**Kick-off memo: mini camera quadcopter**

Our client, a consumer brand, wants a palm-sized, ready-to-fly quadcopter with live video for first-time pilots. We build it under contract and ship it boxed under their name, so every unit must leave the line flying alike. Volume is 100,000 a year.

**Size and mass**
- Within 140 x 140 mm with the propellers turning, and 45 mm high.
- No more than 70 g ready to fly.

**Flight and power**
- 3.7 V nominal supply, 17 W average in flight, 0.13 h (about 8 minutes) on a charge.
- Hovers in place by itself in a lit room.
- Control to 50 m and video to 15 m in the 2.4 GHz band.

**Use**
- The pilot sets the video view by hand before take-off, from level to at least 50 degrees down.
- Coloured lights can be seen from ahead, from behind and from both sides.
- The battery changes by hand, without tools. It charges within 3 hours from the client's 5 V USB micro-B lead.
- One control on the craft itself switches it on and stops the rotors.

**Loads and environment**
- 25 N on top for a moment: a hand, or a landing at about 40 times its weight.
- 10 N up or sideways at any one rotor without damage.
- Dry use, indoors or in still air outside, 0 to 40 °C.

**Must fit**
- The client's propeller guards, one to a rotor. Each has two pegs, 1.5 mm in diameter and 3 mm long, on the outboard side. They stand 5.35 mm from the rotor axis and 41 degrees apart.

Processes and suppliers are open.

The designer's answer:

**What the numbers ask for**

I take 60 g as the working mass, so each rotor carries 15 g in a hover. The flight asks for 17 W x 0.13 h = 2.2 Wh. A 500 mAh cell holds 1.85 Wh and falls short; a 650 mAh cell holds 2.4 Wh. I choose a 48 x 16 x 9.5 mm pouch of 15 g. It is a quarter of the craft's mass, so the layout starts from it.

Two load cases size the structure. 25 N in the middle of the top puts 6.3 N on each foot. At the front of the roof, 27 mm from the middle, the two front feet take 25 x (37.5 + 27) / 75 / 2 = 10.8 N each. That loads an arm about as hard as 10 N at its rotor.

**How large a propeller fits**

The rotors stand at 37.5 mm in x and y, with 52 mm propellers. The swept square is 2 x (37.5 + 26) = 127 mm, and the tips pass the hull by about 1 mm.

The alternative is to use the whole 140 mm. That allows a propeller of about 59 mm with the rotors near 40.4 mm, and saves some 12% of the ideal hover power. But the lever from arm root to rotor grows from 29 to 33 mm, and the arm has no strength to spare. I keep 52 mm.

**Driving the rotors**

Each propeller sits directly on a 7 x 16 mm brushed coreless motor. A geared motor suits a larger, slower propeller, which I have just ruled out, and it adds two gears and a second shaft to every pod.

| Per rotor | Hover | Full 3.7 V | Motor rating |
|---|---|---|---|
| Speed, rpm | 24,000 | 29,500 | |
| Torque, mN m | 0.7 | 1.1 | 0.9 rated, 1.5 peak |
| Current, A | 1.2 | 1.8 | 2.5 |
| Lift, g | 15 | 23 | |

Full throttle exceeds the rated torque, so it is for short climbs. The motor's own bushes take the thrust, at most 0.23 N. Winding heat in a hover is 1.2² x 1 ohm = 1.4 W. Three holes in the pod's top and three vents in the cup below let the propeller's wash past the can.

Four crush ribs in the frame's sleeve grip the top of the can, and four more in the pod cup grip its foot. Each rib bites 0.045 mm. The motor is held at both ends without glue or a screw of its own.

**Battery above, eyes below**

The hull between deck and belly floor is 15.2 mm high. The cased battery is 12.6 mm high and a camera 4.9 mm deep, 17.5 mm together. A battery in the belly would raise the deck by 2.3 mm and come between the cameras and their board. The battery therefore slides in above the deck from the tail, and its rear end completes the hull. No separate door is needed.

The belly holds two cameras. One looks straight down and measures drift over the floor. The other sits in a tilting bezel in the chin. Its 2.0 mm trunnions are pressed into 1.91 mm seats, and friction is to hold the angle. With both moulds at their limits the pinch stays between 0.03 and 0.17 mm. A powered tilt would add mass for something that is set once before take-off.

**One frame carries everything**

Deck, arms and pods are a single ABS moulding. Separate arms would put a joint where bending is greatest: 10 N x 29 mm = 0.29 N m at the root. Wedges thicken the arm's walls there, and haunches carry both walls on into beams 2.2 mm deep across the deck. Two rails, 3.7 mm high, stiffen the deck lengthwise and steer the battery.

Each arm is a channel, open below, that hides the motor's leads. The pod cup closes the pod and the arm as far as the belly, which closes the root. A step on each pod has two holes for the guard's pegs, 3.4 mm deep. They taper from 1.52 to 1.45 mm, so they grip toward the bottom.

**Latch and button without springs**

The battery's latch is a tongue of its own case, 1.7 mm thick. A thumb 17.8 mm from the root presses it 1.5 mm, which strains it 1.5 x 1.7 x 1.5 / 17.8² = 1.2%. Its barb drops about 1 mm and clears a 0.75 mm overlap with the canopy. A post on the lid stops the travel.

The power button is likewise a tongue in the canopy, above a tactile switch.

**Moulding at 100,000 a year**

Printing this many shells would be slow and would leave rough faces, so all the plastic pieces are injection moulded. Shells, cups and battery case are ABS, the propellers PP, the light windows diffusing PC and the feet TPE. Walls are mostly 1.0 to 1.15 mm, with about 0.6 degrees of draft or more on most tall faces. I shape vents, latch and windows to open along the draw, so that plain two-plate moulds release them.

**Boards, leads and aerials**

The 32 x 22 mm flight board hangs under the middle of the deck. It carries the radio, the inertial sensor, the barometer and the motor switches. The video board lies in the belly. A third board serves the button, and a fourth in the battery holds the protection and a 300 mA charger.

Motors, lights, button and video link all plug in. The link's leads loop into the tail, so the belly comes off far enough to unplug them. The two aerials are 31 mm wires, a quarter wave at 2.4 GHz, clipped at opposite ends of the hull. Sixteen lamps on four strips light the nose, the tail and both sides.

Bought parts are motors, cell, cameras, light strips, connectors, switch and twenty self-tapping screws.

**Building and opening it**

1. Motors, barometer foam and flight board go into the frame, and the motors are plugged in.
2. The battery plug comes up through a hatch, and the canopy is screwed on from below.
3. With the frame on its back, light strips, plugs, pod cups and lenses follow.
4. The belly, with cameras and video board already in it, closes the hull with four screws.
5. Propellers are pressed on, each to its motor's sense, and the battery slides in.

Four screws open the belly for service. With the belly off and the propeller pulled, one screw frees a pod cup and the motor comes out downward. The battery is welded shut and replaced whole.

**Check against the brief**

| Target | Verdict |
|---|---|
| 140 x 140 x 45 mm | Met: 127 x 127 mm swept, just under 40 high |
| 70 g | Met on an estimate of 60 g; to be weighed |
| 3.7 V | Met: one cell |
| 17 W average | To be tested. Motors 4 x 1.2 A x 2.8 V = 13.4 W, plus 2.2 W allowed for lights and video, before switching losses. The supply is laid out for 5 A in a hover, which would be 18.5 W, a miss: mass would have to be cut, as the lights take only 0.8 W |
| 0.13 h | To be tested, and tight: at 17 W it takes 92% of the charge, at 5 A all of it. That would miss, as the craft lands itself at 3.1 V; the draw must then fall or the cell grow |
| Hover in place | To be tested |
| Control 50 m, video 15 m | To be tested |
| View from level to 50° down | Range met: level to 60°, with a stop at each end. The hold is to be tested, as ABS relaxes |
| Lights on four sides | Placed: five lamps at each end, three on each side; brightness to be tested |
| Battery change by hand | Met by the thumb latch; its life at 1.2% strain to be tested |
| Charge in 3 h | To be tested: 650 / 300 = 2.2 h, plus the final taper |
| On and stop control | Built in; stopping to be tested with the firmware |
| 25 N on top | To be tested: 6.3 N a foot in the middle, but about 11 N at the front of the roof, just over the arm's 10 N case. The roof needs its own test |
| 10 N at a rotor | To be tested: estimated 35 MPa upward and 18 sideways at the root, close to what ABS bears. If the root whitens, its wedges must thicken |
| Dry use, 0 to 40 °C | Open vents suit dry use; motor heat at 40 °C to be tested |
| Guard pegs | Met in place and depth: 5.35 mm, 41°, 3.4 mm for 3 mm. The grip needs the client's peg tolerance |
| 100,000 a year | Moulding suits it; cavities and line time to be worked out |
| Units flying alike | Not shown: limits for motor matching, propeller balance and trim must be set |

These weak spots stay open. A hard fall on one pod can still break an arm; the client must say what fall it has to survive. Climb is modest: I estimate full throttle at 1.4 times the weight on a full cell and 1.25 times on a half-empty one. The motors run hot, and their heat must be checked against the ABS that grips them. The 1 mm between blade tips and hull leaves little for a bent arm, whose bend under load I have yet to work out.

design.py (build123d, millimetres) builds the pieces and their assembly, and ends with product, the parts list, where each made piece names the folder of its shop programs. Its other words: bodies: what moves as one, the first standing still; joins: how the copies of a body hold; joints: a tree, each at 0 in the pose drawn; after: joints that move first; holds_by: the pair that keeps a setting, or hand, or load; stops: copies that meet at the end of a range; followers: pushed along until they touch; cables: drawn only; order: each copy with the way it comes from, and how far; show: about six seconds of the product at work; comes_out: pulls right out; limbs: a latch, tab or flap that bends as part of its piece; carries: the load of its use; yearly: how many are made in a year; spec: the ratings, loads, sizes and flows of such a product; turn: leaves its place by turning; drives: what moves each axis; balances: it walks, flies, swims or balances; tolerances: datums, sizes and fits that matter, by piece. Part 1 of 2:

FILE: design.py
"""The nose points to -x; the feet stand on z = 0."""

import math
from functools import cache

from build123d import *


# Mouldings
WALL = 1.0
DRAFT, BORE_DRAFT, CORE_DRAFT = 0.6, 0.75, 0.9
PLAY = 0.1

# Rotors
ROTOR = 37.5  # x and y of each rotor axis
REACH = ROTOR * math.sqrt(2)
ARMS = (45, 135, 225, 315)
ROTORS = ("rear right", "front right", "front left", "rear left")
SENSES = (-1, 1, -1, 1)  # -1: clockwise from above
BLADE_ANGLES = (-44.5, 45, -43, 42)

# Hull rows: z, length to the nose, to the tail, half width, length of the nose's and of the tail's ellipse, lean of the wall
BAND_LOW, BAND_HIGH = 17, 21.3
WAIST = (36.5, 36.5, 13.6, 15, 15, 0)
CANOPY_ROWS = [(BAND_HIGH, *WAIST), (25.5, 36.15, 36.35, 13.4, 15.3, 15, 4), (29.5, 35.4, 36, 12.95, 15.8, 15, 10), (33.2, 34, 34.9, 12.2, 16.4, 15, 17), (36.6, 32.2, 32.9, 11.2, 17, 15, 34)]
BEVEL_ROW = (40.2, 27.2, 25.5, 7.2, 11, 9, 52)
ROOF_LINE = [(-35, 39.6), (-10, 39.75), (14, 39.55), (35, 38.4)]
ROOF_HALF, ROOF_CROWN, HEIGHT = 15, 1.8, 40
BELLY_BOTTOM = 4
BELLY_ROWS = [(BELLY_BOTTOM, 27, 25, 7.8, 14, 9, -80), (4.7, 29.8, 27.8, 9.6, 16, 11, -62), (6, 32, 30.5, 11.1, 18, 12.5, -44), (8, 33.8, 32.9, 12.3, 18.5, 13.7, -27), (11, 35.3, 35, 13.1, 17.5, 14.6, -14), (14, 36.15, 36.1, 13.45, 16, 15, -7), (BAND_LOW, *WAIST)]
BELLY_WALL = 1.1
FLOOR = BELLY_BOTTOM + BELLY_WALL

# Canopy
TAIL_SEAM = 28.8
VENT_XS, VENT_LENGTH, VENT_Y, VENT_FLOOR = (2.5, 7.4, 12.3), 3.4, 8.6, 37.5
VENT_SLOT = (1, 1.2)
BUTTON_FRONT, BUTTON_BACK, BUTTON_ROOT, BUTTON_HALF, BUTTON_NECK = 4.9, 9.7, 11.6, 2.9, 1.5
BUTTON_RING, BUTTON_GROOVE = 3.2, (0.3, 0.12)
BUTTON_SLIT = 0.4
BUTTON_UNDER, BUTTON_PIVOT, BUTTON_X = 38.3, 39.3, 5.8
BUTTON_GAP, BUTTON_ANGLE = 0.05, 2.5  # the angle takes up the gap and the switch's travel
CANOPY_SCREWS, BOSS_RAMP = [(x, y) for x in (-21.3, 21.3) for y in (-11, 11)], (1.2, 0.7)
GUIDE_XS, GUIDE_Y, GUIDE_RAMP = (-21, 25), 5.4, (3, 1.5)  # ribs over the battery
BUTTON_CLIPS = [(-15, 2.2, 36.7), (-24, 2.2, 36.7)]
CATCH_UNDER = 36.4  # lip for the battery's latch

# Frame: lines are (distance from the centre, z)
DECK_UNDER = BAND_HIGH - WALL
ARM_HALF, ARM_EDGE = 3.9, 1.5
SIDE_RADIUS, FLARE_RADIUS, FLARE_END = 23.3, 20, 7.15
SIDE_CENTRE = (SIDE_RADIUS + ARM_HALF) * math.sqrt(2)
ARM_TOP = [(0, 23.6), (14, 23.1), (29, 21.5), (42, 20.5), (62, 20.2)]
POD_TOP, POD_RIM, POD_RADIUS, POD_EDGE = 21, 6.1, 7.45, 0.55
ARM_UNDER = [(24.5, BAND_LOW), (28.5, 15.8), (36.5, 13.4), (43, 10.2), (49, POD_RIM)]
ARM_CEILING = [(0, DECK_UNDER), (25.5, DECK_UNDER), (28.5, 19.7), (43, 18.6), (62, 18.6)]
ARM_INSET = 1.15  # the channel's edge at the foot of its draft
COVER_INSET = ARM_INSET + 0.25  # the edge of what closes the channel
RECESS, RECESS_PLAN = [(29.3, 20.7), (42, 19.7)], [(29.3, 1.7), (36.5, 1.2), (42, 1.5)]
POD_BORE = 6.3
STEP_Z, STEP_RADIUS, STEP_ANGLE, STEP_UNDER = 18.9, 4.35, 37.5, 17.7
PEG_HOLE, PEG_BLOCK = 1.45, 35  # grips a guard's 1.5 peg; half angle of the block under the step
POD_HOLE, POD_HOLE_CIRCLE, POD_HOLE_ANGLES, PEG_ANGLES = 1.5, 5.35, (90, 180, 270), (-20.5, 20.5)
RIB_AT, RIB_RADIUS, RIB_BLEND = 6.6, 1.7, 1.5
COLLAR_OUT, COLLAR_IN, COLLAR_TOP = 3.2, 2.4, 22.3
SLEEVE_RADIUS, SLEEVE_END = 4.7, 15.5
WINDOW_ANGLE = 33.5
AIR_SLOTS, AIR_SLOT = [(x, y) for x in (-6, 6) for y in (-10.1, 10.1)], (5, 1.5)  # the boards' warm air rises beside the battery to the vents
HATCH, HATCH_X = (5.4, 9.4), -23  # passes the battery plug and the button's plug on their leads
LEAD_HOLE, LEAD_SLIT, LEAD_WIDTH = ((-29.1, HATCH_X), 4.8), [(-24, 4.3), (-27.3, 7)], 1.2  # both open into the hatch
# Both walls of an arm run on into the beam, with the way for the motor's leads between them
HAUNCH = [(18.35, 16.7), (20, 14.6), (20, 12.5), (19.6, 12.1), (19.3, 10.5), (16.8, 6.6), (11.6, 6.6), (11.3, 12.5), (13.2, 16.1), (15.6, 17.85), (15.9, 18.5), (17, 18.1), (16.1, 16.4), (14.1, 14.8), (13, 12.4), (13, 11), (14.8, 11), (14.8, 12.4), (15.7, 14), (17.2, 15.3)]
HAUNCH_CORE = [(16.3, 8.7), (17.4, 12.2)], 1.5  # a slot that cores it out
WEDGE = [(24.1, 0.95), (29, 1.6), (37, 2.9), (24.1, 2.9)]  # along and across an arm: it thickens the walls at the root
BEAM_XS, BEAM_UNDER = (11.6, 16.8), 18.1  # across the deck, from arm to arm
RAIL_Y, RAIL_XS, RAIL_THICK, RAIL_TOP = 11, (10, 19.5), 1.2, 25  # along the deck; their ends close in and steer the battery past the canopy's bosses
SPRUE_POST = 2.6
CLIP, AERIAL = (1.2, 3.2, 0.7), 0.6  # a notched rib for a lead: thick, wide, and high beyond the lead
CONTROL_CLIPS, VIDEO_CLIPS = [(25.8, 3.3, 18.6), (25.8, -3.3, 18.6)], [(-16.5, -11.1, 11.2), (-27.3, -9.2, 12.5)]  # the two aerials, at opposite ends

# Light band
LENS_END = 20.2
LENS_TAB_FROM, LENS_TAB_ANGLES, LENS_TAB_LOW, LENS_TAB_INSETS, LENS_LEAD_IN = -23, (46, 57), 15.7, (1.25, 2.2), 0.45
STRIP_INSET, STRIP_END, SIDE_STRIP_Y, SIDE_STRIP_HALF = 3.1, 24.8, 12.1, 7  # faces that the strips stick to
STRIP_Z, STRIP_WIDTH, STRIP_THICK, LED, LED_HEIGHT = 18.95, 2.7, 0.2, 1.5, 0.65
STRIP_RIB_LOW = DECK_UNDER - 2.8
WING_REACH, WING = 24.3, 1.15

# Screws: self-tapping
SCREW, SMALL_SCREW, SCREW_PLAY, BOSS = 1.4, 1, 0.2, 3
PILOT, HEAD, HEAD_HEIGHT, POINT = 0.73, 1.9, 0.83, 0.8  # in diameters
CLEAR = SCREW + SCREW_PLAY
BELLY_SCREWS, WELL, WELL_TOP = [(x, y) for x in (-22.5, 22.5) for y in (-6.9, 6.9)], 3.4, 12.4
CUP_SCREW, CUP_WELL, CUP_WELL_TOP = 42.7, 3.2, 13.4

# Motor: coreless 716
MOTOR_D, MOTOR_LENGTH, SHAFT, SHAFT_OUT, PRESS = 7, 16, 1, 5.8, 0.04
SEAT_D, CRUSH_RIB, CRUSH = 7.1, 0.6, 0.045
KNURL_D, KNURL_ROOT, KNURL_TEETH, KNURL_LENGTH, HUB_BORE = 1.08, 0.9, 10, 3.2, 0.99
MOTOR_FACE = POD_TOP - WALL
MOTOR_END = MOTOR_FACE - MOTOR_LENGTH

# Pod cup and foot
CUP_UNDER = POD_RIM - WALL
CUP_RADIUS, CUP_NOSE, CUP_SHOULDER, CUP_TIP = 7.2, 4.55, 3.6, 2.2
CUP_SLOT = (2.9, 1.8)  # for the motor's leads
CUP_VENT, CUP_VENT_ANGLES = (4.65, 5.7, 50), (-90, 0, 90)  # radii and angle; the propeller's wash leaves here, past the can
FOOT_RADIUS, FOOT_STEM, FOOT_HEAD = 1.7, 1.6, 2.2

# Propeller. Blade rows: radius, width in plan, rise from trailing to leading edge, thickness
HUB_D, HUB_LOW, HUB_TOP, BLADE_Z = 4.1, 21.6, 27, 24.7
HUB_GATE, HUB_DIMPLE = 1.2, (1.7, 0.2)
BLADE_ROWS = [(1, 2.7, 2.2, 1.1), (4, 3.7, 2.2, 1), (8, 5.6, 2.3, 0.9), (12, 6.8, 2.1, 0.85), (16, 6.9, 1.7, 0.8), (20, 5.8, 1.1, 0.8), (23, 4.3, 0.7, 0.8), (25, 2.6, 0.35, 0.8), (26, 0.9, 0.1, 0.7)]
BLADE_EDGE, CAMBER = 0.55, 0.05

# Cameras
PIVOT, PIVOT_DEPTH, CAMERA_TILT = (-30.6, 0, 10.3), 3, 38  # the nose camera is tilted by hand, from level down to its stop
CAMERA_LOWEST, CAMERA_STOP = 60, (2.2, 4.2)  # there a rib of the frame meets each cheek, this far behind the pivot and from the middle
BEZEL = Location(PIVOT, (0, 90 - CAMERA_TILT, 0)) * Pos(Z=-PIVOT_DEPTH)
BEZEL_D, BEZEL_LENGTH, BEZEL_EDGE, LENS_HOLE = 8.9, 4.4, 0.3, 2.2
CHIN_WIDTH, CHIN_TOP, CHIN_BACK, CHIN_CORNER = 9.5, 12.4, -28.6, 3
CHEEK_Y, CHEEK_HALF, CHEEK_END, CHEEK_NOSE = 4.95, 1.4, 5.6, (0.6, 1.15)  # they clock the camera and carry the trunnions
TRUNNION, TRUNNION_END, TRUNNION_PINCH = 2, 6.1, 0.09
PINCH_LOOSER, PINCH_TIGHTER = 0.03, 0.04  # limits of each trunnion and each eye
SEAT_Y, SEAT_TOP, FINGER_XS, LEDGE = (5.05, 6.3), PIVOT[2] + 0.8, (-31, -28), ((CHIN_BACK + 0.05, -27.3), 2.6)
BEZEL_FACE = WALL  # no thicker, so that the hole's rim stays out of the lens's view
BARREL_D, BARREL_LENGTH, SENSOR, SENSOR_THICK, SENSOR_PLAY = 6.4, BEZEL_LENGTH - BEZEL_FACE, 8, 1.5, 0.06
FLOW_X, FLOW_HOLE, FLOW_COLLAR, FLOW_CHEEK, LEAD_IN = 15.2, 3, 2.5, (5, 9.8), 0.3
COOLING_XS, COOLING_SLOT = (-10, -7, -4, -1, 2), (1.2, 8)

# Battery
CELL, CELL_FRONT, CELL_ROOM = (48, 16, 9.5), -19.3, 1.1  # room for its tape, and to swell by a tenth
PACK_BOTTOM = BAND_HIGH + PLAY
PACK_FLOOR = PACK_BOTTOM + WALL
PACK_TOP = PACK_FLOOR + CELL[2] + CELL_ROOM + WALL
PACK_FRONT, PACK_HALF, PACK_EDGE, PACK_PLAY, PACK_LEAD_IN, LID_LEAD_IN = -26.3, 9.3, 3.4, 0.25, 0.6, 0.45
CAP_FRONT = TAIL_SEAM + 0.15
LATCH_ROOT, LATCH_HALF, LATCH_THICK, LATCH_SLIT, LATCH_END, LATCH_ANGLE = 13.5, 3.6, 1.7, 0.6, 33.3, 4.6
LATCH_LOW, LATCH_NECK, LATCH_WINDOW_LOW = PACK_TOP - WALL, CATCH_UNDER - 0.3, PACK_TOP - 2
LATCH_HIGH, LATCH_PIVOT = LATCH_LOW + LATCH_THICK, LATCH_LOW + LATCH_THICK / 2
LATCH_SILL = 34  # crown of the window's rear edge, which the thumb meets
LATCH_HEEL = (5, 2, 0.6, 4.55)  # the roof thickens toward the latch's root and ends ahead of the slits: from, full from, to, half width
BARB_TOP, BARB_BACK = CATCH_UNDER + 0.75, TAIL_SEAM - WALL - 0.3
RIDGE_XS, RIDGE_TOP, RIDGE_HEIGHT = (30.8, 31.9), 37.7, 1.2  # the thumb presses it down and draws the battery out by it
LATCH_TOP = [(LATCH_ROOT - 1, LATCH_HIGH), (LATCH_ROOT + 1.5, LATCH_HIGH), (25, LATCH_NECK), (BARB_BACK - 0.3, BARB_TOP), (BARB_BACK, BARB_TOP), (BARB_BACK, LATCH_NECK), (CAP_FRONT + 0.25, LATCH_NECK), (RIDGE_XS[0], RIDGE_TOP - RIDGE_HEIGHT), (RIDGE_XS[0] + 0.05, RIDGE_TOP), (RIDGE_XS[1], RIDGE_TOP), (LATCH_END, 36.4)]
LATCH_UNDER = [(LATCH_ROOT - 1, LATCH_LOW), (LATCH_ROOT + 1.7, LATCH_LOW), (25.2, LATCH_NECK - LATCH_THICK), (31.2, LATCH_NECK - LATCH_THICK), (32, 35.6), (LATCH_END, 35.35)]
LATCH_STOP_XS = (29.2, 30.7)
LATCH_STOP = LATCH_NECK - LATCH_THICK - (LATCH_STOP_XS[1] - LATCH_ROOT) * math.tan(math.radians(LATCH_ANGLE))
POLE_PITCH, POLE_PIN, POLE_Z = 2.54, 1, 24.6
PLUG_FACE, PLUG_DEPTH, PLUG_HALF, PLUG_FLANGE, PLUG_TOP = PACK_FRONT - 0.2, 2.9, 3.4, 4.4, 26.4
PLUG_BACK = PLUG_FACE - PLUG_DEPTH - 1
POCKET_BACK, POCKET_HEIGHT = 1.6, 2.8
GATE_X = PLUG_BACK - SPRUE_POST / 2 - 0.2
SOCKET = (7.4, 3.6, 4.5)
USB, USB_Z = (7.5, 2.6, 4.5), 30  # micro-B receptacle
PACK_NOTCH = (7.8, USB_Z + USB[1] / 2 + 0.15)

# Boards
BOARD, BOARD_CORNER, FLIGHT_CORNER = 0.8, 1, 1.5
FLIGHT_SIZE, FLIGHT_Z, FLIGHT_SCREWS = (32, 22), 15.6, [(x, y) for x in (-13.5, 13.5) for y in (-8.5, 8.5)]
WIFI_SIZE, WIFI_AT = (28, 19), (-4.2, 0, 9)
WIFI_SCREWS, WIFI_POSTS = [(-3.2, 7), (3.2, -7)], [(-12, -7.6), (12, 7.6)]
SWITCH_SIZE, SWITCH_AT, SWITCH_SCREWS, SWITCH_HEIGHT = (18, 7), (0, 0, 35.4), [(-5.5, 0), (2, 0)], 1.6
SWITCH, PLUNGER_D, PLUNGER_LOW, SWITCH_TRAVEL = (2.5, 3, 1.2), 1.5, 0.8, 0.2
CHARGE_SIZE = (16, 10)
CHARGE_AT = (-21, 0, PACK_FLOOR + CHARGE_SIZE[1] / 2)
CELL_TABS, THERMISTOR_PADS = [(5.7, 3.3), (-5.7, 3.3)], [(2.9, -0.45), (1.7, -0.45)]  # plus and minus, on the battery board
BAROMETER_AT, FOAM, FOAM_CORNER = (0, 8.3), (4, 5, 2), 0.8
FOAM_SEAT = FLIGHT_Z + BOARD + 2.55  # the sensor squeezes the foam by a quarter
SUPPLY_PADS = [(-14, -1.6), (-14, 1.6)]
SWITCH_PADS = [(-7.7, 0.6), (-7.7, 2.2)]
FLIGHT_AERIAL, WIFI_AERIAL = (14.5, 3.8), (-4.6, -7.9)
# Side-entry connectors: pitch, depth, height, the housing's width beyond its outer poles, and the plug's length in it and out of it
SH, PICOBLADE = (1, 4.25, 2.9, 1.5, 3, 2), (1.25, 5.5, 3.5, 1.5, 3, 1)
LIGHT_SOCKET, BUTTON_SOCKET, LINK_SOCKET, WIFI_SOCKET, MOTOR_SOCKET = (-13.5, -3), (-13.5, 3.4), (15.1, 0), (0.9, 0), (7.1, 8.4)  # their mouths
FLEX_MOUTH = 13.2

# A motor's leads: along the arm, across it, half the gap between them, z
LEAD_WAY = [(REACH - 1.2, 0, 0.4, MOTOR_END), (REACH - 2.9, 0, 0.4, 3.5), (REACH - 4.2, 0, 0.4, 4.1), (REACH - 4.7, 0, 0.4, 5.4), (REACH - 4.8, 0, 0.5, 8), (REACH - 6, 0, 1.5, 12.5), (CUP_SCREW, 0, 2.2, 16), (36, 0, 1.2, 17.5), (27, 0, 0.35, 18.9), (23.6, -0.35, 0.3, 19.4), (20.9, -0.45, 0.3, 19.5), (18.9, -0.95, 0.3, 19.2), (17.8, -1.35, 0.3, 17.5), (17.7, -1.3, 0.3, 15.2)]

UP = (Align.CENTER, Align.CENTER, Align.MIN)
CUT = Mode.SUBTRACT


def block(xs, ys, zs, mode=Mode.ADD):
    """A box between two values on each axis."""
    with Locations(Vector(*(sum(span) / 2 for span in (xs, ys, zs)))):
        Box(*(abs(b - a) for a, b in (xs, ys, zs)), mode=mode)


def rib(xs, ys, tip, root, mode=Mode.ADD):
    """A drafted block, with these sizes at its tip."""
    grow = 2 * abs(root - tip) * math.tan(math.radians(DRAFT))
    with BuildSketch(Plane.XY.offset(root)) as base:
        with Locations((sum(xs) / 2, sum(ys) / 2)):
            Rectangle(abs(xs[1] - xs[0]) + grow, abs(ys[1] - ys[0]) + grow)
    extrude(base.sketch, amount=tip - root, taper=DRAFT, mode=mode)


def posts(places, d, tip, root, mode=Mode.ADD, draft=DRAFT):
    """Drafted round posts or cored holes, d across at their tip."""
    wide = d / 2 + abs(root - tip) * math.tan(math.radians(draft))
    with Locations(*[(x, y, min(tip, root)) for x, y in places]):
        Cone(*((d / 2, wide) if tip < root else (wide, d / 2)), abs(root - tip), align=UP, mode=mode)


def holes(places, d, low, high):
    with Locations(*[(x, y, low) for x, y in places]):
        Cylinder(d / 2, high - low, align=UP, mode=CUT)


def pilots(places, mouth, bottom, d=SCREW):
    """Pilot holes for the screws, each with a lead-in."""
    posts(places, PILOT * d, bottom, mouth, CUT, CORE_DRAFT)
    with Locations(*[Location((x, y, mouth), (180 * (bottom < mouth), 0, 0)) for x, y in places]):
        Cone(d / 2 + 0.05, PILOT * d / 2, 0.25, align=UP, mode=CUT)


def clips(places, d, root):
    """Notched ribs, each of which pinches a lead that runs along x."""
    for x, y, z in places:
        way = math.copysign(1, z - root)
        rib((x - CLIP[0] / 2, x + CLIP[0] / 2), (y - CLIP[1] / 2, y + CLIP[1] / 2), z + way * CLIP[2], root)
        block((x - CLIP[0], x + CLIP[0]), (y - d / 2, y + d / 2), (z - way * d / 2, z + way), CUT)


def polar(radius, angle):
    return radius * math.cos(math.radians(angle)), radius * math.sin(math.radians(angle))


def shifted(places, by):
    return [(x + by[0], y + by[1]) for x, y in places]


def profile(points, plane=Plane.XZ):
    with BuildSketch(plane) as face:
        with BuildLine():
            Polyline(*points, close=True)
        make_face()
    return face.sketch


def sector(inner, outer, first, last, low, high, centre=(0, 0), mode=Mode.ADD):
    """A piece of a ring about an upright axis, from the first angle to the last."""
    plane = Plane((*centre, 0), x_dir=polar(1, first), z_dir=polar(1, first - 90))
    revolve(profile([(inner, low), (outer, low), (outer, high), (inner, high)], plane), Axis((*centre, 0), (0, 0, 1)), last - first, mode=mode)


def capsule(row, wall=0.0):
    """The hull's outline at one row, moved inward by wall."""
    level, *sizes, lean = row
    inward, down = polar(wall, lean)
    nose, tail, half, front, back = (size - inward for size in sizes)
    with BuildSketch(Plane.XY.offset(level - down)) as face:
        with BuildLine():
            EllipticalCenterArc((front - nose, 0), front, half, start_angle=90, arc_size=180)
            Line((front - nose, -half), (tail - back, -half))
            EllipticalCenterArc((tail - back, 0), back, half, start_angle=-90, arc_size=180)
            Line((tail - back, half), (front - nose, half))
        make_face()
    return face.sketch


def waist(inset, low, high, mode=Mode.ADD):
    """The hull's outline at the light band, extruded."""
    extrude(capsule((low, *WAIST), inset), amount=high - low, dir=(0, 0, 1), mode=mode)


def cross(z, inset=0.0):
    """The four arms in plan: concave between them, flared into the pods."""
    half, side, flare, end = ARM_HALF - inset, SIDE_RADIUS + inset, FLARE_RADIUS + inset, FLARE_END - inset
    root, neck = side + half, REACH - math.sqrt((flare + end) ** 2 - (flare + half) ** 2)
    u, v = REACH + (neck - REACH) * end / (end + flare), (half + flare) * end / (end + flare)
    corners = [(root, -half), (neck, -half), (u, -v), (REACH + end, 0), (u, v), (neck, half), (root, half), (half, root)]
    with BuildSketch(Plane.XY.offset(z)) as face:
        with BuildLine():
            for angle in ARMS:
                p = [Vector(corner).rotate(Axis.Z, angle) for corner in corners]
                Line(p[0], p[1])
                RadiusArc(p[1], p[2], flare)
                ThreePointArc(p[2], p[3], p[4])
                RadiusArc(p[4], p[5], flare)
                Line(p[5], p[6])
                RadiusArc(p[6], p[7], side)
        make_face()
    return face.sketch


@cache
def upper_hull(wall=0.0):
    """Canopy and battery end as one solid: sides, bevel and crowned top panel. With wall, the room inside."""
    with BuildPart() as sky:
        for x, z in ROOF_LINE:
            edge = z - wall - ROOF_CROWN
            with BuildSketch(Plane.YZ.offset(x)):
                with BuildLine():
                    ThreePointArc((-ROOF_HALF, edge), (0, z - wall), (ROOF_HALF, edge))
                    Polyline((ROOF_HALF, edge), (ROOF_HALF, z + 5), (-ROOF_HALF, z + 5), (-ROOF_HALF, edge))
                make_face()
        loft()
    with BuildPart() as hull:
        loft([capsule(row, wall) for row in (CANOPY_ROWS[-1], BEVEL_ROW)], ruled=True)
        add(sky.part, mode=CUT)
        loft([capsule(row, wall) for row in CANOPY_ROWS])
    return hull.part


@cache
def lower_hull(wall=0.0):
    with BuildPart() as hull:
        loft([capsule(row, wall) for row in BELLY_ROWS])
    return hull.part


@cache
def vent_cuts():
    """Three notches in the bevel on each side, each open at its rear."""
    with BuildPart() as vents:
        for x in VENT_XS:
            back = x + VENT_LENGTH / 2
            for side in (-1, 1):
                block((x - VENT_LENGTH / 2, back), (side * VENT_Y, side * ROOF_HALF), (VENT_FLOOR, 42))
                block((back - VENT_SLOT[0], back), (side * VENT_Y, side * (VENT_Y + VENT_SLOT[1])), (VENT_FLOOR - WALL, VENT_FLOOR))
    return vents.part


def behind(x, low, lean):
    """All that lies behind x and above low; its face leans back by lean degrees."""
    with BuildPart() as space:
        extrude(profile([(x, low), (x + 22 * math.tan(math.radians(lean)), low + 22), (45, low + 22), (45, low)]), amount=20, both=True)
    return space.part


def button_outline(grow):
    front, back, half, neck = BUTTON_FRONT - grow, BUTTON_BACK + grow, BUTTON_HALF + grow, BUTTON_NECK + grow
    side = [(front, half), (back, half), (back, neck), (BUTTON_ROOT, neck)]
    return side + [(x, -y) for x, y in reversed(side)]


def make_canopy():
    switch_screws, switch_top = shifted(SWITCH_SCREWS, SWITCH_AT), SWITCH_AT[2] + BOARD
    guide, face, (run, rise) = PACK_TOP + PACK_PLAY, PACK_HALF + PACK_PLAY, GUIDE_RAMP
    with BuildPart() as inside:
        for x, y in CANOPY_SCREWS:
            # The bosses guide the battery's sides, and are ramped toward the tail
            front, back, side = x - BOSS / 2, x + BOSS / 2, math.copysign(1, y)
            plan = [(front, face), (back - BOSS_RAMP[0], face), (back, face + BOSS_RAMP[1]), (back, ROOF_HALF), (front, ROOF_HALF)]
            extrude(profile([(u, side * v) for u, v in plan], Plane.XY.offset(BAND_HIGH)), amount=HEIGHT - BAND_HIGH, dir=(0, 0, 1), taper=-DRAFT)
        for side in (-1, 1):
            rib(GUIDE_XS, (side * GUIDE_Y - WALL / 2, side * GUIDE_Y + WALL / 2), guide, HEIGHT)
            block((VENT_XS[0] - VENT_LENGTH / 2 - WALL, VENT_XS[-1] + VENT_LENGTH / 2 + WALL), (side * (VENT_Y - WALL), side * ROOF_HALF), (VENT_FLOOR - WALL, HEIGHT))
        extrude(profile([(GUIDE_XS[1] - run, guide), (GUIDE_XS[1] + run, guide), (GUIDE_XS[1] + run, guide + 2 * rise)]), amount=GUIDE_Y + WALL, both=True, mode=CUT)
        posts(switch_screws, BOSS, switch_top, HEIGHT)
        clips(BUTTON_CLIPS, 0.8, HEIGHT)
        rib((-37, PLUG_FACE - 1), (-WALL / 2, WALL / 2), PLUG_TOP + PLAY, HEIGHT)  # keeps the battery plug in its pocket
        block((TAIL_SEAM - WALL, TAIL_SEAM + 1), (-ROOF_HALF, ROOF_HALF), (CATCH_UNDER, HEIGHT))
        add(upper_hull(WALL / 2), mode=Mode.INTERSECT)
    with BuildPart() as ring:
        with BuildSketch(Plane.XY.offset(BUTTON_UNDER)):
            with Locations(((BUTTON_FRONT + BUTTON_BACK) / 2, 0)):
                Circle(BUTTON_RING / 2)
                Circle(BUTTON_RING / 2 - BUTTON_GROOVE[0], mode=CUT)
        extrude(amount=2)
        add(upper_hull(BUTTON_GROOVE[1]), mode=CUT)
    with BuildPart() as canopy:
        add(upper_hull())
        add(upper_hull(WALL), mode=CUT)
        add(inside.part)
        add(behind(TAIL_SEAM + 0.1, BAND_HIGH - 1, -DRAFT), mode=CUT)  # the tail is open for the battery
        add(vent_cuts(), mode=CUT)
        # Power button: a tongue with a ring on it, round-ended slits and a post onto the switch
        add(ring.part, mode=CUT)
        with BuildSketch(Plane.XY.offset(BUTTON_UNDER)):
            Polygon(*button_outline(BUTTON_SLIT)[::-1], align=None)
            Polygon(*button_outline(0)[::-1], align=None, mode=CUT)
            with Locations(*[(BUTTON_ROOT, side * (BUTTON_NECK + BUTTON_SLIT / 2)) for side in (-1, 1)]):
                Circle(BUTTON_SLIT / 2)
        extrude(amount=2, mode=CUT)
        posts([(BUTTON_X, 0)], 1.2, switch_top + SWITCH_HEIGHT + BUTTON_GAP, BUTTON_UNDER + 0.7)
        pilots(CANOPY_SCREWS, BAND_HIGH, BAND_HIGH + 5)
        pilots(switch_screws, switch_top, switch_top + 2.7, SMALL_SCREW)
    return canopy.part


@cache
def arm_room(grow=0.0):
    """The channels in the arms and the bores of the pods, open below."""
    with BuildPart() as room:
        extrude(cross(CUP_UNDER, ARM_INSET - grow), amount=17, dir=(0, 0, 1), taper=CORE_DRAFT)
        revolve(profile([(0, 0), *((r, z + grow) for r, z in ARM_CEILING), (ARM_CEILING[-1][0], 0)]), Axis.Z, mode=Mode.INTERSECT)
        with PolarLocations(REACH, 4, ARMS[0]):
            posts([(0, 0)], 2 * (POD_BORE - 0.15 + grow), MOTOR_FACE + grow, CUP_UNDER, draft=BORE_DRAFT)
    return room.part


def side_window(side, inner, outer, low, high, angle=WINDOW_ANGLE, mode=Mode.ADD, lean=0.0):
    """A piece of the concave arc between a front and a rear arm, from inner to outer behind its face."""
    centre, near, far = (0, side * SIDE_CENTRE, 0), SIDE_RADIUS + inner, SIDE_RADIUS + outer
    plane = Plane(centre, x_dir=polar(1, -90 * side - angle), z_dir=polar(1, -90 * side - angle - 90))
    revolve(profile([(near, low), (far, low), (far - lean, high), (near + lean, high)], plane), Axis(centre, (0, 0, 1)), 2 * angle, mode=mode)


def pod_openings(grow=0.0):
    """The step with two holes for a propeller guard's pegs, and three holes round the collar."""
    with BuildPart() as step:
        sector(0, POD_RADIUS + 2, -STEP_ANGLE - 10 * grow, STEP_ANGLE + 10 * grow, STEP_Z - grow / 2, STEP_Z + 5)
        posts([(0, 0)], 2 * (STEP_RADIUS - grow), STEP_Z + 5, STEP_Z - 1, CUT)
        with Locations(*[(*polar(POD_HOLE_CIRCLE, angle), MOTOR_FACE) for angle in POD_HOLE_ANGLES]):
            Cone(POD_HOLE / 2 + grow, POD_HOLE / 2 + grow + 0.12, 1.5, align=UP)
        posts([polar(POD_HOLE_CIRCLE, angle) for angle in PEG_ANGLES], PEG_HOLE + 2 * grow, SLEEVE_END, STEP_Z)
    return step.part


def haunches(grow=0.0):
    """They carry both walls of each arm on into the hull, and stand behind the side lenses' tabs."""
    with BuildSketch(Plane.XY.offset(BAND_LOW)) as plan:
        add(profile(HAUNCH, Plane.XY))
        if grow:
            offset(amount=grow)
    with BuildPart() as blocks:
        extrude(plan.sketch, amount=DECK_UNDER - BAND_LOW, dir=(0, 0, 1), taper=0 if grow else -CORE_DRAFT)
        if not grow:
            with BuildSketch(Plane.XY.offset(BAND_LOW)):
                SlotArc(Edge.make_line(*HAUNCH_CORE[0]), HAUNCH_CORE[1])
            extrude(amount=DECK_UNDER - BAND_LOW, taper=CORE_DRAFT, mode=CUT)
        mirror(about=Plane.XZ)
        mirror(about=Plane.YZ)
    return blocks.part


def wedges(grow=0.0):
    """Both wedges of an arm that lies along x."""
    with BuildPart() as pair:
        extrude(profile([(u - 2 * grow * (u == WEDGE[0][0]), v - grow * (v < WEDGE[-1][1])) for u, v in WEDGE], Plane.XY.offset(12)), amount=9, dir=(0, 0, 1), taper=-CORE_DRAFT)
        mirror(about=Plane.XZ)
    return pair.part


def crush_ribs(mouth, bottom):
    """Four ribs in a motor's seat, each with a lead-in; they grip the 7 mm can."""
    way = math.copysign(1, bottom - mouth)
    with BuildPart() as one:
        revolve(profile([(0, mouth), (CRUSH_RIB - 0.3, mouth), (CRUSH_RIB, mouth + way / 2), (CRUSH_RIB, bottom), (0, bottom)]), Axis.Z)
    with PolarLocations(MOTOR_D / 2 - CRUSH + CRUSH_RIB, 4, 45) as places:
        return [place * one.part for place in places.local_locations]


def tab_sectors(grow=0.0):
    """Where the nose lens has its two tabs. Their flanks fan out, so that they lock it in the deck's notches."""
    first, last = LENS_TAB_ANGLES[0] - grow, LENS_TAB_ANGLES[1] + grow
    with BuildPart() as pair:
        sector(5, 20, 180 + first, 180 + last, 0, 30, (LENS_TAB_FROM, 0))
        mirror(about=Plane.XZ)
    return pair.part


def pod_plan(z):
    """A pod's drafted outline, with the rib blended in."""
    inset = (POD_TOP - z) * math.tan(math.radians(DRAFT))
    with BuildSketch(Plane.XY.offset(z)) as plan:
        Circle(POD_RADIUS - inset)
        with Locations((RIB_AT, 0)):
            Circle(RIB_RADIUS - inset)
        fillet([corner for corner in plan.vertices() if abs(corner.Y) > 1], RIB_BLEND + inset)
    return plan.sketch


def make_frame():
    with BuildPart() as pod:
        loft([pod_plan(POD_RIM), pod_plan(POD_TOP)], ruled=True)
        chamfer(pod.edges().group_by(Axis.Z)[-1], POD_EDGE)
        posts([(0, 0)], 2 * COLLAR_OUT, COLLAR_TOP, POD_TOP)
    with BuildPart() as sleeve:
        posts([(0, 0)], 2 * SLEEVE_RADIUS, SLEEVE_END, MOTOR_FACE + 0.2, draft=2)
        for angle, under in ((STEP_ANGLE + 10, STEP_UNDER), (PEG_BLOCK, SLEEVE_END)):
            with BuildSketch(Plane.XY.offset(MOTOR_FACE + 0.2)):
                Circle(POD_BORE + 0.3)
                Polygon((-1, 0), polar(20, -angle), polar(20, angle), align=None, mode=Mode.INTERSECT)
            extrude(amount=under - MOTOR_FACE - 0.2, taper=2)
    with BuildPart() as recess:
        extrude(profile([(r - REACH, z) for r, z in RECESS] + [(r - REACH, 24) for r, z in RECESS[::-1]]), amount=ARM_HALF, both=True)
        with BuildSketch():
            with BuildLine():
                left, right = (ThreePointArc(*[(r - REACH, side * half) for r, half in RECESS_PLAN]) for side in (-1, 1))
                Line(left @ 0, right @ 0)
                Line(left @ 1, right @ 1)
            make_face()
        extrude(amount=30, dir=(0, 0, 1), mode=Mode.INTERSECT)
    with BuildPart() as pod_cuts:
        seat = SEAT_D / 2
        revolve(profile([(0, SLEEVE_END), (seat + 0.35, SLEEVE_END), (seat + 0.04, SLEEVE_END + 0.6), (seat, MOTOR_FACE), (COLLAR_IN, MOTOR_FACE), (COLLAR_IN, MOTOR_FACE + 0.3), (COLLAR_IN + 0.05, COLLAR_TOP), (0, COLLAR_TOP)]), Axis.Z)
        add(crush_ribs(MOTOR_FACE - 3, MOTOR_FACE), mode=CUT)
        add(pod_openings())
        add(recess.part)
    with BuildPart() as notches:  # for the end lenses' tabs
        waist(0, DECK_UNDER, BAND_HIGH)
        waist(LENS_TAB_INSETS[1] + PLAY, DECK_UNDER, BAND_HIGH, CUT)
        add(tab_sectors(0.4), mode=Mode.INTERSECT)
        mirror(about=Plane.YZ)
    with BuildPart() as rails:
        face = [(-RAIL_XS[1], PACK_HALF + PACK_PLAY), (-RAIL_XS[0], RAIL_Y), (RAIL_XS[0], RAIL_Y), (RAIL_XS[1], PACK_HALF + PACK_PLAY)]
        extrude(profile(face + [(x, y + RAIL_THICK) for x, y in face[::-1]], Plane.XY.offset(RAIL_TOP)), amount=RAIL_TOP - BAND_HIGH, dir=(0, 0, -1), taper=-DRAFT)
        mirror(about=Plane.XZ)
    with BuildPart() as strip_ribs:
        waist(STRIP_INSET, STRIP_RIB_LOW, DECK_UNDER)
        waist(STRIP_INSET + WALL, STRIP_RIB_LOW, DECK_UNDER, CUT)
        block((-STRIP_END, STRIP_END), (-20, 20), (0, 30), CUT)
        for side in (-1, 1):
            block((-SIDE_STRIP_HALF, SIDE_STRIP_HALF), (side * (SIDE_STRIP_Y - WALL), side * SIDE_STRIP_Y), (STRIP_RIB_LOW, DECK_UNDER))
    stop = Vector(PIVOT) + Vector(CAMERA_STOP[0], 0, CHEEK_HALF).rotate(Axis.Y, -CAMERA_LOWEST)
    wedge = wedges()
    with BuildPart() as channels:
        add(arm_room())
        with PolarLocations(0, 4, ARMS[0]):
            add(wedge, mode=CUT)
    with BuildPart() as frame:
        # Arms: the plan, between a domed top and an arched underside
        extrude(cross(24), amount=19, dir=(0, 0, -1), taper=DRAFT)
        with BuildSketch(Plane.XZ):
            with BuildLine():
                Spline(*ARM_TOP, tangents=[(1, 0), (1, 0)])
                Polyline(ARM_TOP[-1], (ARM_TOP[-1][0], POD_RIM), ARM_UNDER[-1])
                Spline(*ARM_UNDER)
                Polyline(ARM_UNDER[0], (0, BAND_LOW), ARM_TOP[0])
            make_face()
        revolve(axis=Axis.Z, mode=Mode.INTERSECT)
        fillet(max(frame.faces(), key=lambda face: face.bounding_box().min.Z).outer_wire().edges(), ARM_EDGE)
        with PolarLocations(REACH, 4, ARMS[0]):
            add(pod.part)
        add(channels.part, mode=CUT)
        with PolarLocations(REACH, 4, ARMS[0]):
            add(sleeve.part)
            add(pod_cuts.part, mode=CUT)
        for side in (-1, 1):
            side_window(side, -1, ARM_INSET + 1, BAND_LOW - 1, DECK_UNDER, mode=CUT)
        # Deck: the battery's floor, sunk for the canopy's rim
        waist(-PLAY / 2, BAND_HIGH, 25, CUT)
        waist(WALL + PLAY, BAND_LOW - 1, DECK_UNDER, CUT)
        waist(WALL + PLAY, DECK_UNDER, BAND_HIGH)
        rib((PLAY - LENS_END, LENS_END - PLAY), (PLAY - WAIST[2], WAIST[2] - PLAY), BAND_HIGH, DECK_UNDER)  # fills the corners between the arms and the end lenses
        add(notches.part, mode=CUT)
        add(strip_ribs.part)
        add(haunches())
        add(rails.part)
        for side in (-1, 1):
            rib([side * x for x in BEAM_XS], (-FLIGHT_SCREWS[-1][1], FLIGHT_SCREWS[-1][1]), BEAM_UNDER, DECK_UNDER)
            rib(FINGER_XS, (side * SEAT_Y[0], side * (SEAT_Y[0] + WALL)), PIVOT[2] + TRUNNION / 2 + PLAY / 2, DECK_UNDER)  # keeps a trunnion of the bezel in its seat
            rib((stop.X - 0.9, stop.X), (side * CAMERA_STOP[1], side * (SEAT_Y[0] + 0.3)), stop.Z, DECK_UNDER)
        clips(CONTROL_CLIPS, AERIAL, DECK_UNDER)
        posts([BAROMETER_AT], FOAM[1], FOAM_SEAT, DECK_UNDER)
        posts(FLIGHT_SCREWS, BOSS, FLIGHT_Z + BOARD, DECK_UNDER)
        posts(BELLY_SCREWS, BOSS, WELL_TOP, DECK_UNDER)
        cup_screws = [polar(CUP_SCREW, angle) for angle in ARMS]
        posts(cup_screws, BOSS, CUP_WELL_TOP, ARM_CEILING[-1][1] + 0.4, draft=CORE_DRAFT)
        # Pocket for the battery plug
        block((PLUG_BACK - POCKET_BACK, PACK_FRONT), (-PLUG_FLANGE - 1, PLUG_FLANGE + 1), (BAND_HIGH, BAND_HIGH + POCKET_HEIGHT))
        posts([(GATE_X, 0)], SPRUE_POST, RAIL_TOP, BAND_HIGH)  # takes the sprue
        block((PLUG_BACK - 0.05, PLUG_BACK + 1.05), (-PLUG_FLANGE - PLAY, PLUG_FLANGE + PLAY), (BAND_HIGH, 30), CUT)
        block((PLUG_BACK, PLUG_FACE + 1), (-PLUG_HALF - PLAY, PLUG_HALF + PLAY), (BAND_HIGH, 30), CUT)
        with BuildSketch(Plane.XY.offset(DECK_UNDER)):
            with Locations(*AIR_SLOTS):
                SlotOverall(*AIR_SLOT)
            with Locations((HATCH_X, 0)):
                RectangleRounded(*HATCH, 0.6)
            with Locations((LEAD_HOLE[0][0], 0)):
                RectangleRounded(LEAD_HOLE[0][1] - LEAD_HOLE[0][0], LEAD_HOLE[1], 0.6, align=(Align.MIN, Align.CENTER))
            SlotArc(Edge.make_line(*LEAD_SLIT), LEAD_WIDTH)
        extrude(amount=WALL, mode=CUT)
        holes(CANOPY_SCREWS, CLEAR, DECK_UNDER, BAND_HIGH)
        pilots(FLIGHT_SCREWS, FLIGHT_Z + BOARD, DECK_UNDER + 0.2)
        pilots(BELLY_SCREWS, WELL_TOP, WELL_TOP + 6)
        pilots(cup_screws, CUP_WELL_TOP, CUP_WELL_TOP + 5)
    return frame.part


@cache
def chin_window():
    with BuildPart() as relief:  # the bezel's rim swings up behind the window's top edge
        with Locations(PIVOT):
            Sphere(math.hypot(PIVOT_DEPTH - BEZEL_EDGE, BEZEL_D / 2) + PLAY)
        block((-40, PIVOT[0] - 2), (PLAY - CHIN_WIDTH / 2, CHIN_WIDTH / 2 - PLAY), (PIVOT[2], BAND_LOW), Mode.INTERSECT)
    with BuildPart() as window:
        with BuildSketch(Plane.YZ.offset(CHIN_BACK)):
            with Locations((0, CHIN_TOP)):
                RectangleRounded(CHIN_WIDTH, 15, CHIN_CORNER, align=(Align.CENTER, Align.MAX))
        extrude(amount=-12)
        add(relief.part)
    return window.part


def sensor_pocket(place, depth):
    """The gap between the two cheeks that clock a camera by its square body, with a lead-in."""
    half = (SENSOR + SENSOR_PLAY) / 2
    side = [(half, 0), (half, depth - LEAD_IN), (half + LEAD_IN, depth), (half + LEAD_IN, depth + 1)]
    with BuildPart() as pocket:
        extrude(profile(side + [(-y, z) for y, z in side[::-1]], Plane.YZ), amount=SENSOR / 2, both=True)
    return place * pocket.part


def make_belly():
    wifi_screws, eye = shifted(WIFI_SCREWS, WIFI_AT), (TRUNNION - TRUNNION_PINCH) / 2
    with BuildPart() as eyes:  # they pinch the trunnions, so that the camera stays as it is set
        with BuildSketch(Plane.XZ.shift_origin((PIVOT[0], 0, PIVOT[2]))):
            Circle(eye)
            mouth = [(eye, 0), (eye, SEAT_TOP - PIVOT[2] - LEAD_IN), (eye + LEAD_IN, SEAT_TOP - PIVOT[2] + LEAD_IN)]
            Polygon(*mouth, *[(-x, z) for x, z in mouth[::-1]], align=None)
        extrude(amount=SEAT_Y[1] + PLAY, both=True)
    with BuildPart() as inside:
        posts(BELLY_SCREWS, WELL + 2 * WALL, WELL_TOP, 0)
        posts(wifi_screws, BOSS, WIFI_AT[2], 0)
        posts(shifted(WIFI_POSTS, WIFI_AT), 1.4, WIFI_AT[2], 0)
        posts([(FLOW_X, 0)], BARREL_D + 2 * WALL + 0.3, FLOOR + FLOW_COLLAR, 0)
        for side in (-1, 1):
            # Seats for the bezel's trunnions, and ledges that the camera's square body lands on when it looks level
            rib((-37, LEDGE[0][1]), [side * y for y in SEAT_Y], SEAT_TOP, 0)
            rib(LEDGE[0], (side * LEDGE[1], side * SEAT_Y[1]), PIVOT[2] - SENSOR / 2, 0)
            rib((FLOW_X - FLOW_CHEEK[0] / 2, FLOW_X + FLOW_CHEEK[0] / 2), (side * (BARREL_D / 2 + WALL / 2), side * (SENSOR / 2 + WALL)), FLOW_CHEEK[1], 0)
        add(sensor_pocket(Pos(FLOW_X, 0, FLOOR + BARREL_LENGTH - PLAY), FLOW_CHEEK[1] - FLOOR - BARREL_LENGTH + PLAY), mode=CUT)
        clips(VIDEO_CLIPS, AERIAL, 0)
        add(lower_hull(WALL / 2), mode=Mode.INTERSECT)
    with BuildPart() as wings:  # they close the arms' roots and locate the belly in the frame
        extrude(cross(BAND_LOW, COVER_INSET), amount=WING, dir=(0, 0, 1))
        Cylinder(WING_REACH, 60, mode=Mode.INTERSECT)
        waist(WALL, BAND_LOW, BAND_HIGH, CUT)
        add(haunches(0.25), mode=CUT)
        add([wedges(0.2).rotate(Axis.Z, angle) for angle in ARMS], mode=CUT)
    with BuildPart() as belly:
        add(lower_hull())
        add(lower_hull(BELLY_WALL), mode=CUT)
        add(inside.part)
        add(wings.part)
        add(chin_window(), mode=CUT)
        add(eyes.part, mode=CUT)
        posts(BELLY_SCREWS, WELL, WELL_TOP - WALL, 0, CUT)
        holes(BELLY_SCREWS, CLEAR, WELL_TOP - WALL, WELL_TOP)
        pilots(wifi_screws, WIFI_AT[2], FLOOR - 0.1)
        posts([(FLOW_X, 0)], BARREL_D + PLAY, FLOOR, FLOOR + FLOW_COLLAR, CUT)
        posts([(FLOW_X, 0)], BARREL_D + PLAY, FLOOR + FLOW_COLLAR - LEAD_IN, FLOOR + FLOW_COLLAR, CUT, 45)
        holes([(FLOW_X, 0)], FLOW_HOLE, 0, FLOOR)
        with BuildSketch(Plane.XY.offset(BELLY_BOTTOM)):
            with Locations(*[(x, 0) for x in COOLING_XS]):
                SlotOverall(COOLING_SLOT[1], COOLING_SLOT[0], rotation=90)
        extrude(amount=2 * WALL, both=True, mode=CUT)
    return belly.part


def arm_floor(low, high):
    """A layer that follows the arm's underside, between two heights above it, about one pod's axis."""
    with BuildPart() as layer:
        with BuildSketch(Plane.XZ.shift_origin((-REACH, 0, 0))):
            with BuildLine():
                a, b = (Spline(*[(r, z + lift) for r, z in ARM_UNDER]) for lift in (low, high))
                Line(a @ 0, b @ 0)
                Line(a @ 1, b @ 1)
            make_face()
        revolve(axis=Axis((-REACH, 0, 0), (0, 0, 1)))
    return layer.part


@cache
def cup_channel():
    """The plan of an arm's channel, about its pod's axis."""
    with BuildPart() as channel:
        extrude(Pos(-REACH, 0) * Rot(Z=-ARMS[0]) * cross(0, COVER_INSET), amount=20, dir=(0, 0, 1))
        block((-REACH, 0), (-4.2, 4.2), (0, 20), Mode.INTERSECT)
        add(Pos(-REACH, 0) * wedges(0.2), mode=CUT)
    return channel.part


def make_pod_cup():
    """Closes a pod and its arm from below."""
    lip, screw = POD_BORE - PLAY, [(CUP_SCREW - REACH, 0)]
    with BuildPart() as riser:
        with Locations((0, 0, POD_RIM)):
            Cylinder(CUP_RADIUS, 5, align=UP)
        add(arm_floor(0.5, 8), mode=CUT)
    with BuildPart() as well:
        posts(screw, CUP_WELL + 2 * WALL, CUP_WELL_TOP, 8)
        add(arm_floor(-6, 0.5), mode=CUT)
    with BuildPart() as cup:
        add(arm_floor(0, 1.15))
        add(riser.part)
        add(cup_channel(), mode=Mode.INTERSECT)
        holes([(0, 0)], 2 * (lip - 0.2), 0, 20)
        add(well.part)
        posts(screw, CUP_WELL, CUP_WELL_TOP - WALL, 0, CUT)
        holes(screw, CLEAR, 0, 20)
        socket, floor = SEAT_D / 2, CUP_TIP + WALL
        outside = [(FOOT_STEM / 2, CUP_TIP), (2.3, CUP_TIP), (CUP_NOSE - 0.05, CUP_SHOULDER), (CUP_NOSE, CUP_UNDER), (CUP_RADIUS - 0.6, CUP_UNDER), (CUP_RADIUS, POD_RIM - 0.3), (CUP_RADIUS, POD_RIM)]
        within = [(lip, POD_RIM), (lip, POD_RIM + 0.7), (lip - 0.3, POD_RIM + 1), (lip - WALL, POD_RIM + 1), (lip - WALL, POD_RIM), (socket + 0.3, POD_RIM), (socket, POD_RIM - 0.3), (socket, MOTOR_END), (3, MOTOR_END), (2, floor), (FOOT_STEM / 2, floor)]
        revolve(profile(outside + within), Axis.Z)
        add(crush_ribs(POD_RIM - 0.4, MOTOR_END))
        block((-2.2 - CUP_SLOT[0], -2.2), (-CUP_SLOT[1] / 2, CUP_SLOT[1] / 2), (0, POD_RIM + 2), CUT)
        for angle in CUP_VENT_ANGLES:
            for outer, low in ((CUP_VENT[1], 0), (POD_BORE, POD_RIM)):  # through the plate, and through the lip
                sector(CUP_VENT[0], outer, angle - CUP_VENT[2] / 2, angle + CUP_VENT[2] / 2, low, POD_RIM + 2, mode=CUT)
    return cup.part


def make_foot():
    neck, stem, floor = math.sqrt(FOOT_RADIUS**2 - (CUP_TIP - FOOT_RADIUS) ** 2), FOOT_STEM / 2, CUP_TIP + WALL
    with BuildPart() as foot:
        with BuildSketch(Plane.XZ):
            with BuildLine():
                RadiusArc((0, 0), (neck, CUP_TIP), -FOOT_RADIUS)
                Polyline((neck, CUP_TIP), (stem, CUP_TIP), (stem, floor), (FOOT_HEAD / 2, floor), (FOOT_HEAD / 2, floor + 0.25), (stem - 0.15, floor + 0.7), (0, floor + 0.7), (0, 0))  # stem and head
            make_face()
        revolve(axis=Axis.Z)
    return foot.part

def make_end_lens():
    """The light band round the nose; turned about, round the tail."""
    lean = (BAND_HIGH - BAND_LOW) * math.tan(math.radians(DRAFT))
    outer, inner = LENS_TAB_INSETS
    with BuildPart() as tabs:  # they lock in the deck and hook behind the belly's rim, with a lead-in
        loft([capsule((LENS_TAB_LOW, *WAIST), outer + LENS_LEAD_IN), capsule((BAND_LOW - 0.4, *WAIST), outer), capsule((BAND_LOW, *WAIST), outer)], ruled=True)
        waist(WALL / 2, BAND_LOW, BAND_HIGH - PLAY / 2)
        loft([capsule((LENS_TAB_LOW, *WAIST), inner), capsule((BAND_HIGH, *WAIST), inner - lean)], ruled=True, mode=CUT)
        add(tab_sectors(), mode=Mode.INTERSECT)
    with BuildPart() as lens:
        loft([capsule((BAND_LOW, *WAIST)), capsule((BAND_HIGH, *WAIST), lean)], ruled=True)
        loft([capsule((BAND_LOW, *WAIST), WALL + 2 * lean), capsule((BAND_HIGH, *WAIST), WALL + lean)], ruled=True, mode=CUT)
        extrude(profile([(-LENS_END, BAND_LOW), (40, BAND_LOW), (40, BAND_HIGH), (-LENS_END - lean, BAND_HIGH)]), amount=20, both=True, mode=CUT)
        add(tabs.part)
    return lens.part


def make_side_lens():
    tab, top = COVER_INSET, DECK_UNDER - PLAY / 2
    with BuildPart() as lens:
        # End tabs lie on the belly's wing, between the frame's wall and its haunch
        side_window(1, tab, tab + WALL, BAND_LOW + WING, top, WINDOW_ANGLE + 3.3)
        side_window(1, WALL / 2, tab + 0.1, BAND_LOW + WING, top, WINDOW_ANGLE - 0.4)
        side_window(1, 0, 4, BAND_LOW, DECK_UNDER, WINDOW_ANGLE - 3, CUT)
        side_window(1, 0.03, 0.1 + WALL, BAND_LOW, top, WINDOW_ANGLE - 0.15, lean=0.035)
    return lens.part


def make_bezel():
    """Its face lies on z = 0 and looks toward -z."""
    side = [(CHEEK_NOSE[0], PIVOT_DEPTH - CHEEK_NOSE[1]), (CHEEK_HALF, PIVOT_DEPTH), (CHEEK_HALF, CHEEK_END)]
    with BuildPart() as trunnions:
        with Locations((0, 0, PIVOT_DEPTH)):
            Cylinder(TRUNNION / 2, 2 * TRUNNION_END, rotation=(90, 0, 0))
        chamfer(trunnions.edges().filter_by(GeomType.CIRCLE), 0.15)
        extrude(profile(side + [(-x, z) for x, z in side[::-1]]), amount=CHEEK_Y, both=True)
    with BuildPart() as bezel:
        posts([(0, 0)], BEZEL_D - 0.1, 0, PIVOT_DEPTH, draft=CORE_DRAFT)
        chamfer(bezel.edges().sort_by(Axis.Z)[0], BEZEL_EDGE)
        posts([(0, 0)], BEZEL_D - 0.1, BEZEL_LENGTH, PIVOT_DEPTH)
        add(trunnions.part)
        add(sensor_pocket(Pos(Z=BEZEL_LENGTH), CHEEK_END - BEZEL_LENGTH), mode=CUT)
        posts([(0, 0)], BARREL_D + PLAY, BEZEL_LENGTH - LEAD_IN, BEZEL_LENGTH, CUT, 45)
        posts([(0, 0)], BARREL_D + PLAY, BEZEL_FACE, BEZEL_LENGTH, CUT)
        holes([(0, 0)], LENS_HOLE, 0, BEZEL_FACE)
        Cone(LENS_HOLE / 2 + 0.1, LENS_HOLE / 2, 0.4, align=UP, mode=CUT)
    return bezel.part


def blade_edges(row, sense):
    """Trailing edge, crown and leading edge of the blade's mean line at one row."""
    radius, width, rise, thick = row
    return (-sense * width / 2, BLADE_Z - rise / 2), (0, BLADE_Z + CAMBER * width), (sense * width / 2, BLADE_Z + rise / 2)


def propeller(sense):
    with BuildPart() as blade:
        for row in BLADE_ROWS:
            mean, thick = blade_edges(row, sense), (BLADE_EDGE, row[3], BLADE_EDGE)
            with BuildSketch(Plane.YZ.offset(row[0])):
                with BuildLine():
                    upper, lower = (ThreePointArc(*[(y, z + side * t / 2) for (y, z), t in zip(mean, thick)]) for side in (1, -1))
                    Line(upper @ 0, lower @ 0)
                    Line(upper @ 1, lower @ 1)
                make_face()
        loft()
    with BuildPart() as prop:
        with Locations((0, 0, HUB_LOW)):
            Cylinder(HUB_D / 2, HUB_TOP - HUB_LOW, align=UP)
        fillet(prop.edges().sort_by(Axis.Z)[-1], 0.7)
        with PolarLocations(0, 2):
            add(blade.part)
        sector(HUB_GATE / 2, HUB_DIMPLE[0] / 2, 0, 360, HUB_TOP - HUB_DIMPLE[1], HUB_TOP, mode=CUT)
        holes([(0, 0)], HUB_BORE, HUB_LOW, HUB_TOP - WALL)  # press fit on the motor's knurled 1 mm shaft
        with Locations((0, 0, HUB_LOW)):
            Cone(SHAFT / 2 + 0.3, SHAFT / 2 - 0.1, 0.4, align=UP, mode=CUT)
    return prop.part


def make_propeller_cw():
    return propeller(-1)


def make_propeller_ccw():
    return propeller(1)


def pack_tray(inset, back):
    """The part of the battery that lies in the canopy."""
    with BuildPart() as tray:
        with BuildSketch(Plane.XY.offset(PACK_FLOOR)):
            with Locations((PACK_FRONT + inset, 0)):
                Rectangle(back - PACK_FRONT - inset, 2 * (PACK_HALF - inset), align=(Align.MIN, Align.CENTER))
        extrude(amount=PACK_TOP - inset - PACK_FLOOR, taper=DRAFT)
        top = tray.faces().sort_by(Axis.Z)[-1].edges()
        fillet(top.filter_by(Axis.X), PACK_EDGE - inset)
    return tray.part


def pack_cap(inset):
    """The battery's end, which completes the hull."""
    with BuildPart() as cap:
        add(upper_hull(inset))
        add(behind(CAP_FRONT + inset, PACK_FLOOR, DRAFT), mode=Mode.INTERSECT)
    return cap.part


def pack_notch():
    """Lays both sockets open in the battery's front."""
    with BuildPart() as notch:
        rib((PACK_FRONT - 1, PACK_FRONT + 2), (-PACK_NOTCH[0] / 2, PACK_NOTCH[0] / 2), PACK_NOTCH[1], PACK_FLOOR)
    return notch.part


def latch_sill():
    """Cuts the rear edge of the latch's window down to an arch with a blunt land."""
    half = LATCH_HALF + LATCH_SLIT
    with BuildPart() as sill:
        with BuildSketch(Plane.YZ.offset(LATCH_END + LATCH_SLIT)):
            with BuildLine():
                arch = ThreePointArc((-half, LATCH_WINDOW_LOW), (0, LATCH_SILL), (half, LATCH_WINDOW_LOW))
                Polyline(arch @ 1, (half, HEIGHT), (-half, HEIGHT), arch @ 0)
            make_face()
        extrude(amount=WALL, dir=(1, 0, 0))
    return sill.part


def make_battery_case():
    board_x, (heel, full, end, half) = CHARGE_AT[0], LATCH_HEEL
    with BuildPart() as slots:  # for the board
        for side in (-1, 1):
            for x in (board_x - BOARD - 0.15 - WALL, board_x + 0.15):
                rib((x, x + WALL), (side * (CHARGE_SIZE[0] / 2 - 0.45), side * PACK_HALF), PACK_FLOOR, PACK_TOP)
        add(pack_tray(WALL / 2, 0), mode=Mode.INTERSECT)
    with BuildPart() as case:
        add(pack_tray(0, CAP_FRONT + 0.6))
        chamfer(case.faces().sort_by(Axis.X)[0].edges().sort_by(Axis.Z)[1:], PACK_LEAD_IN)
        add(pack_cap(0))
        add(pack_cap(WALL), mode=CUT)
        add(pack_tray(WALL, CAP_FRONT + 1.5), mode=CUT)
        add(slots.part)
        add(pack_notch(), mode=CUT)
        # Latch: a tongue that rises from the roof to a barb and a thumb pad with a ridge
        extrude(profile([(LATCH_ROOT - heel, PACK_TOP), (LATCH_ROOT - full, LATCH_HIGH), (LATCH_ROOT - end - 0.1, LATCH_HIGH), (LATCH_ROOT - end, PACK_TOP)]), amount=half, both=True)
        block((LATCH_ROOT, LATCH_END + LATCH_SLIT), (-LATCH_HALF - LATCH_SLIT, LATCH_HALF + LATCH_SLIT), (LATCH_WINDOW_LOW, HEIGHT), CUT)
        add(latch_sill(), mode=CUT)
        extrude(profile(LATCH_TOP + LATCH_UNDER[::-1]), amount=LATCH_HALF, both=True)
        holes([(LATCH_ROOT, side * (LATCH_HALF + LATCH_SLIT / 2)) for side in (-1, 1)], 1, LATCH_WINDOW_LOW, LATCH_HIGH)  # round ends for the slits
    return case.part


def make_battery_lid():
    """The battery's floor, with lips that locate it in the case.."""
    with BuildPart() as lip:
        waist(WALL + 0.15, PACK_FLOOR, PACK_FLOOR + 1)
        waist(WALL + 0.15 + WALL, PACK_FLOOR, PACK_FLOOR + 1, CUT)
        block((0, CAP_FRONT + 2), (-20, 20), (0, 30), CUT)
        split(bisect_by=Plane.YZ, keep=Keep.TOP)
    with BuildPart() as lid:
        waist(0.03, PACK_BOTTOM, PACK_FLOOR)
        split(bisect_by=Plane.YZ.offset(CAP_FRONT), keep=Keep.TOP)
        block((PACK_FRONT, CAP_FRONT), (-PACK_HALF, PACK_HALF), (PACK_BOTTOM, PACK_FLOOR))
        chamfer(lid.faces().sort_by(Axis.X)[0].edges().sort_by(Axis.Z)[:3], LID_LEAD_IN)
        add(lip.part)
        rib(LATCH_STOP_XS, (-LATCH_HALF, LATCH_HALF), LATCH_STOP, PACK_FLOOR)  # ends the latch's travel, and stands behind the cell
        for side in (-1, 1):
            inner = PACK_HALF - WALL - PLAY
            block((PACK_FRONT + WALL + PLAY, CHARGE_AT[0] - 2.6), (side * (inner - WALL), side * inner), (PACK_FLOOR, PACK_FLOOR + 1))
    return lid.part


def circuit_board(size, screws=(), corner=BOARD_CORNER, d=SCREW):
    with BuildPart() as board:
        with BuildSketch():
            RectangleRounded(*size, corner)
        extrude(amount=BOARD)
        if screws:
            holes(screws, d + SCREW_PLAY, 0, BOARD)
    return board.part


def make_flight_board():
    return circuit_board(FLIGHT_SIZE, FLIGHT_SCREWS, FLIGHT_CORNER)


def make_wifi_board():
    return circuit_board(WIFI_SIZE, WIFI_SCREWS)


def make_switch_board():
    return circuit_board(SWITCH_SIZE, SWITCH_SCREWS, d=SMALL_SCREW)


def make_battery_board():
    return circuit_board(CHARGE_SIZE, corner=FLIGHT_CORNER)


def make_barometer_foam():
    with BuildPart() as foam:
        with BuildSketch():
            RectangleRounded(*FOAM[:2], FOAM_CORNER)
        extrude(amount=FOAM[2])
    return foam.part


# Bought parts


def make_motor():
    """Can and bearing boss; the face lies on z = 0."""
    with BuildPart() as can:
        with Locations((0, 0, -MOTOR_LENGTH)):
            Cylinder(MOTOR_D / 2, MOTOR_LENGTH, align=UP)
        fillet(can.edges().sort_by(Axis.Z)[-1], 0.3)
        Cylinder(1.3, 0.6, align=UP)
        holes([(0, 0)], SHAFT + 0.04, 2 - MOTOR_LENGTH, 1)
    return can.part
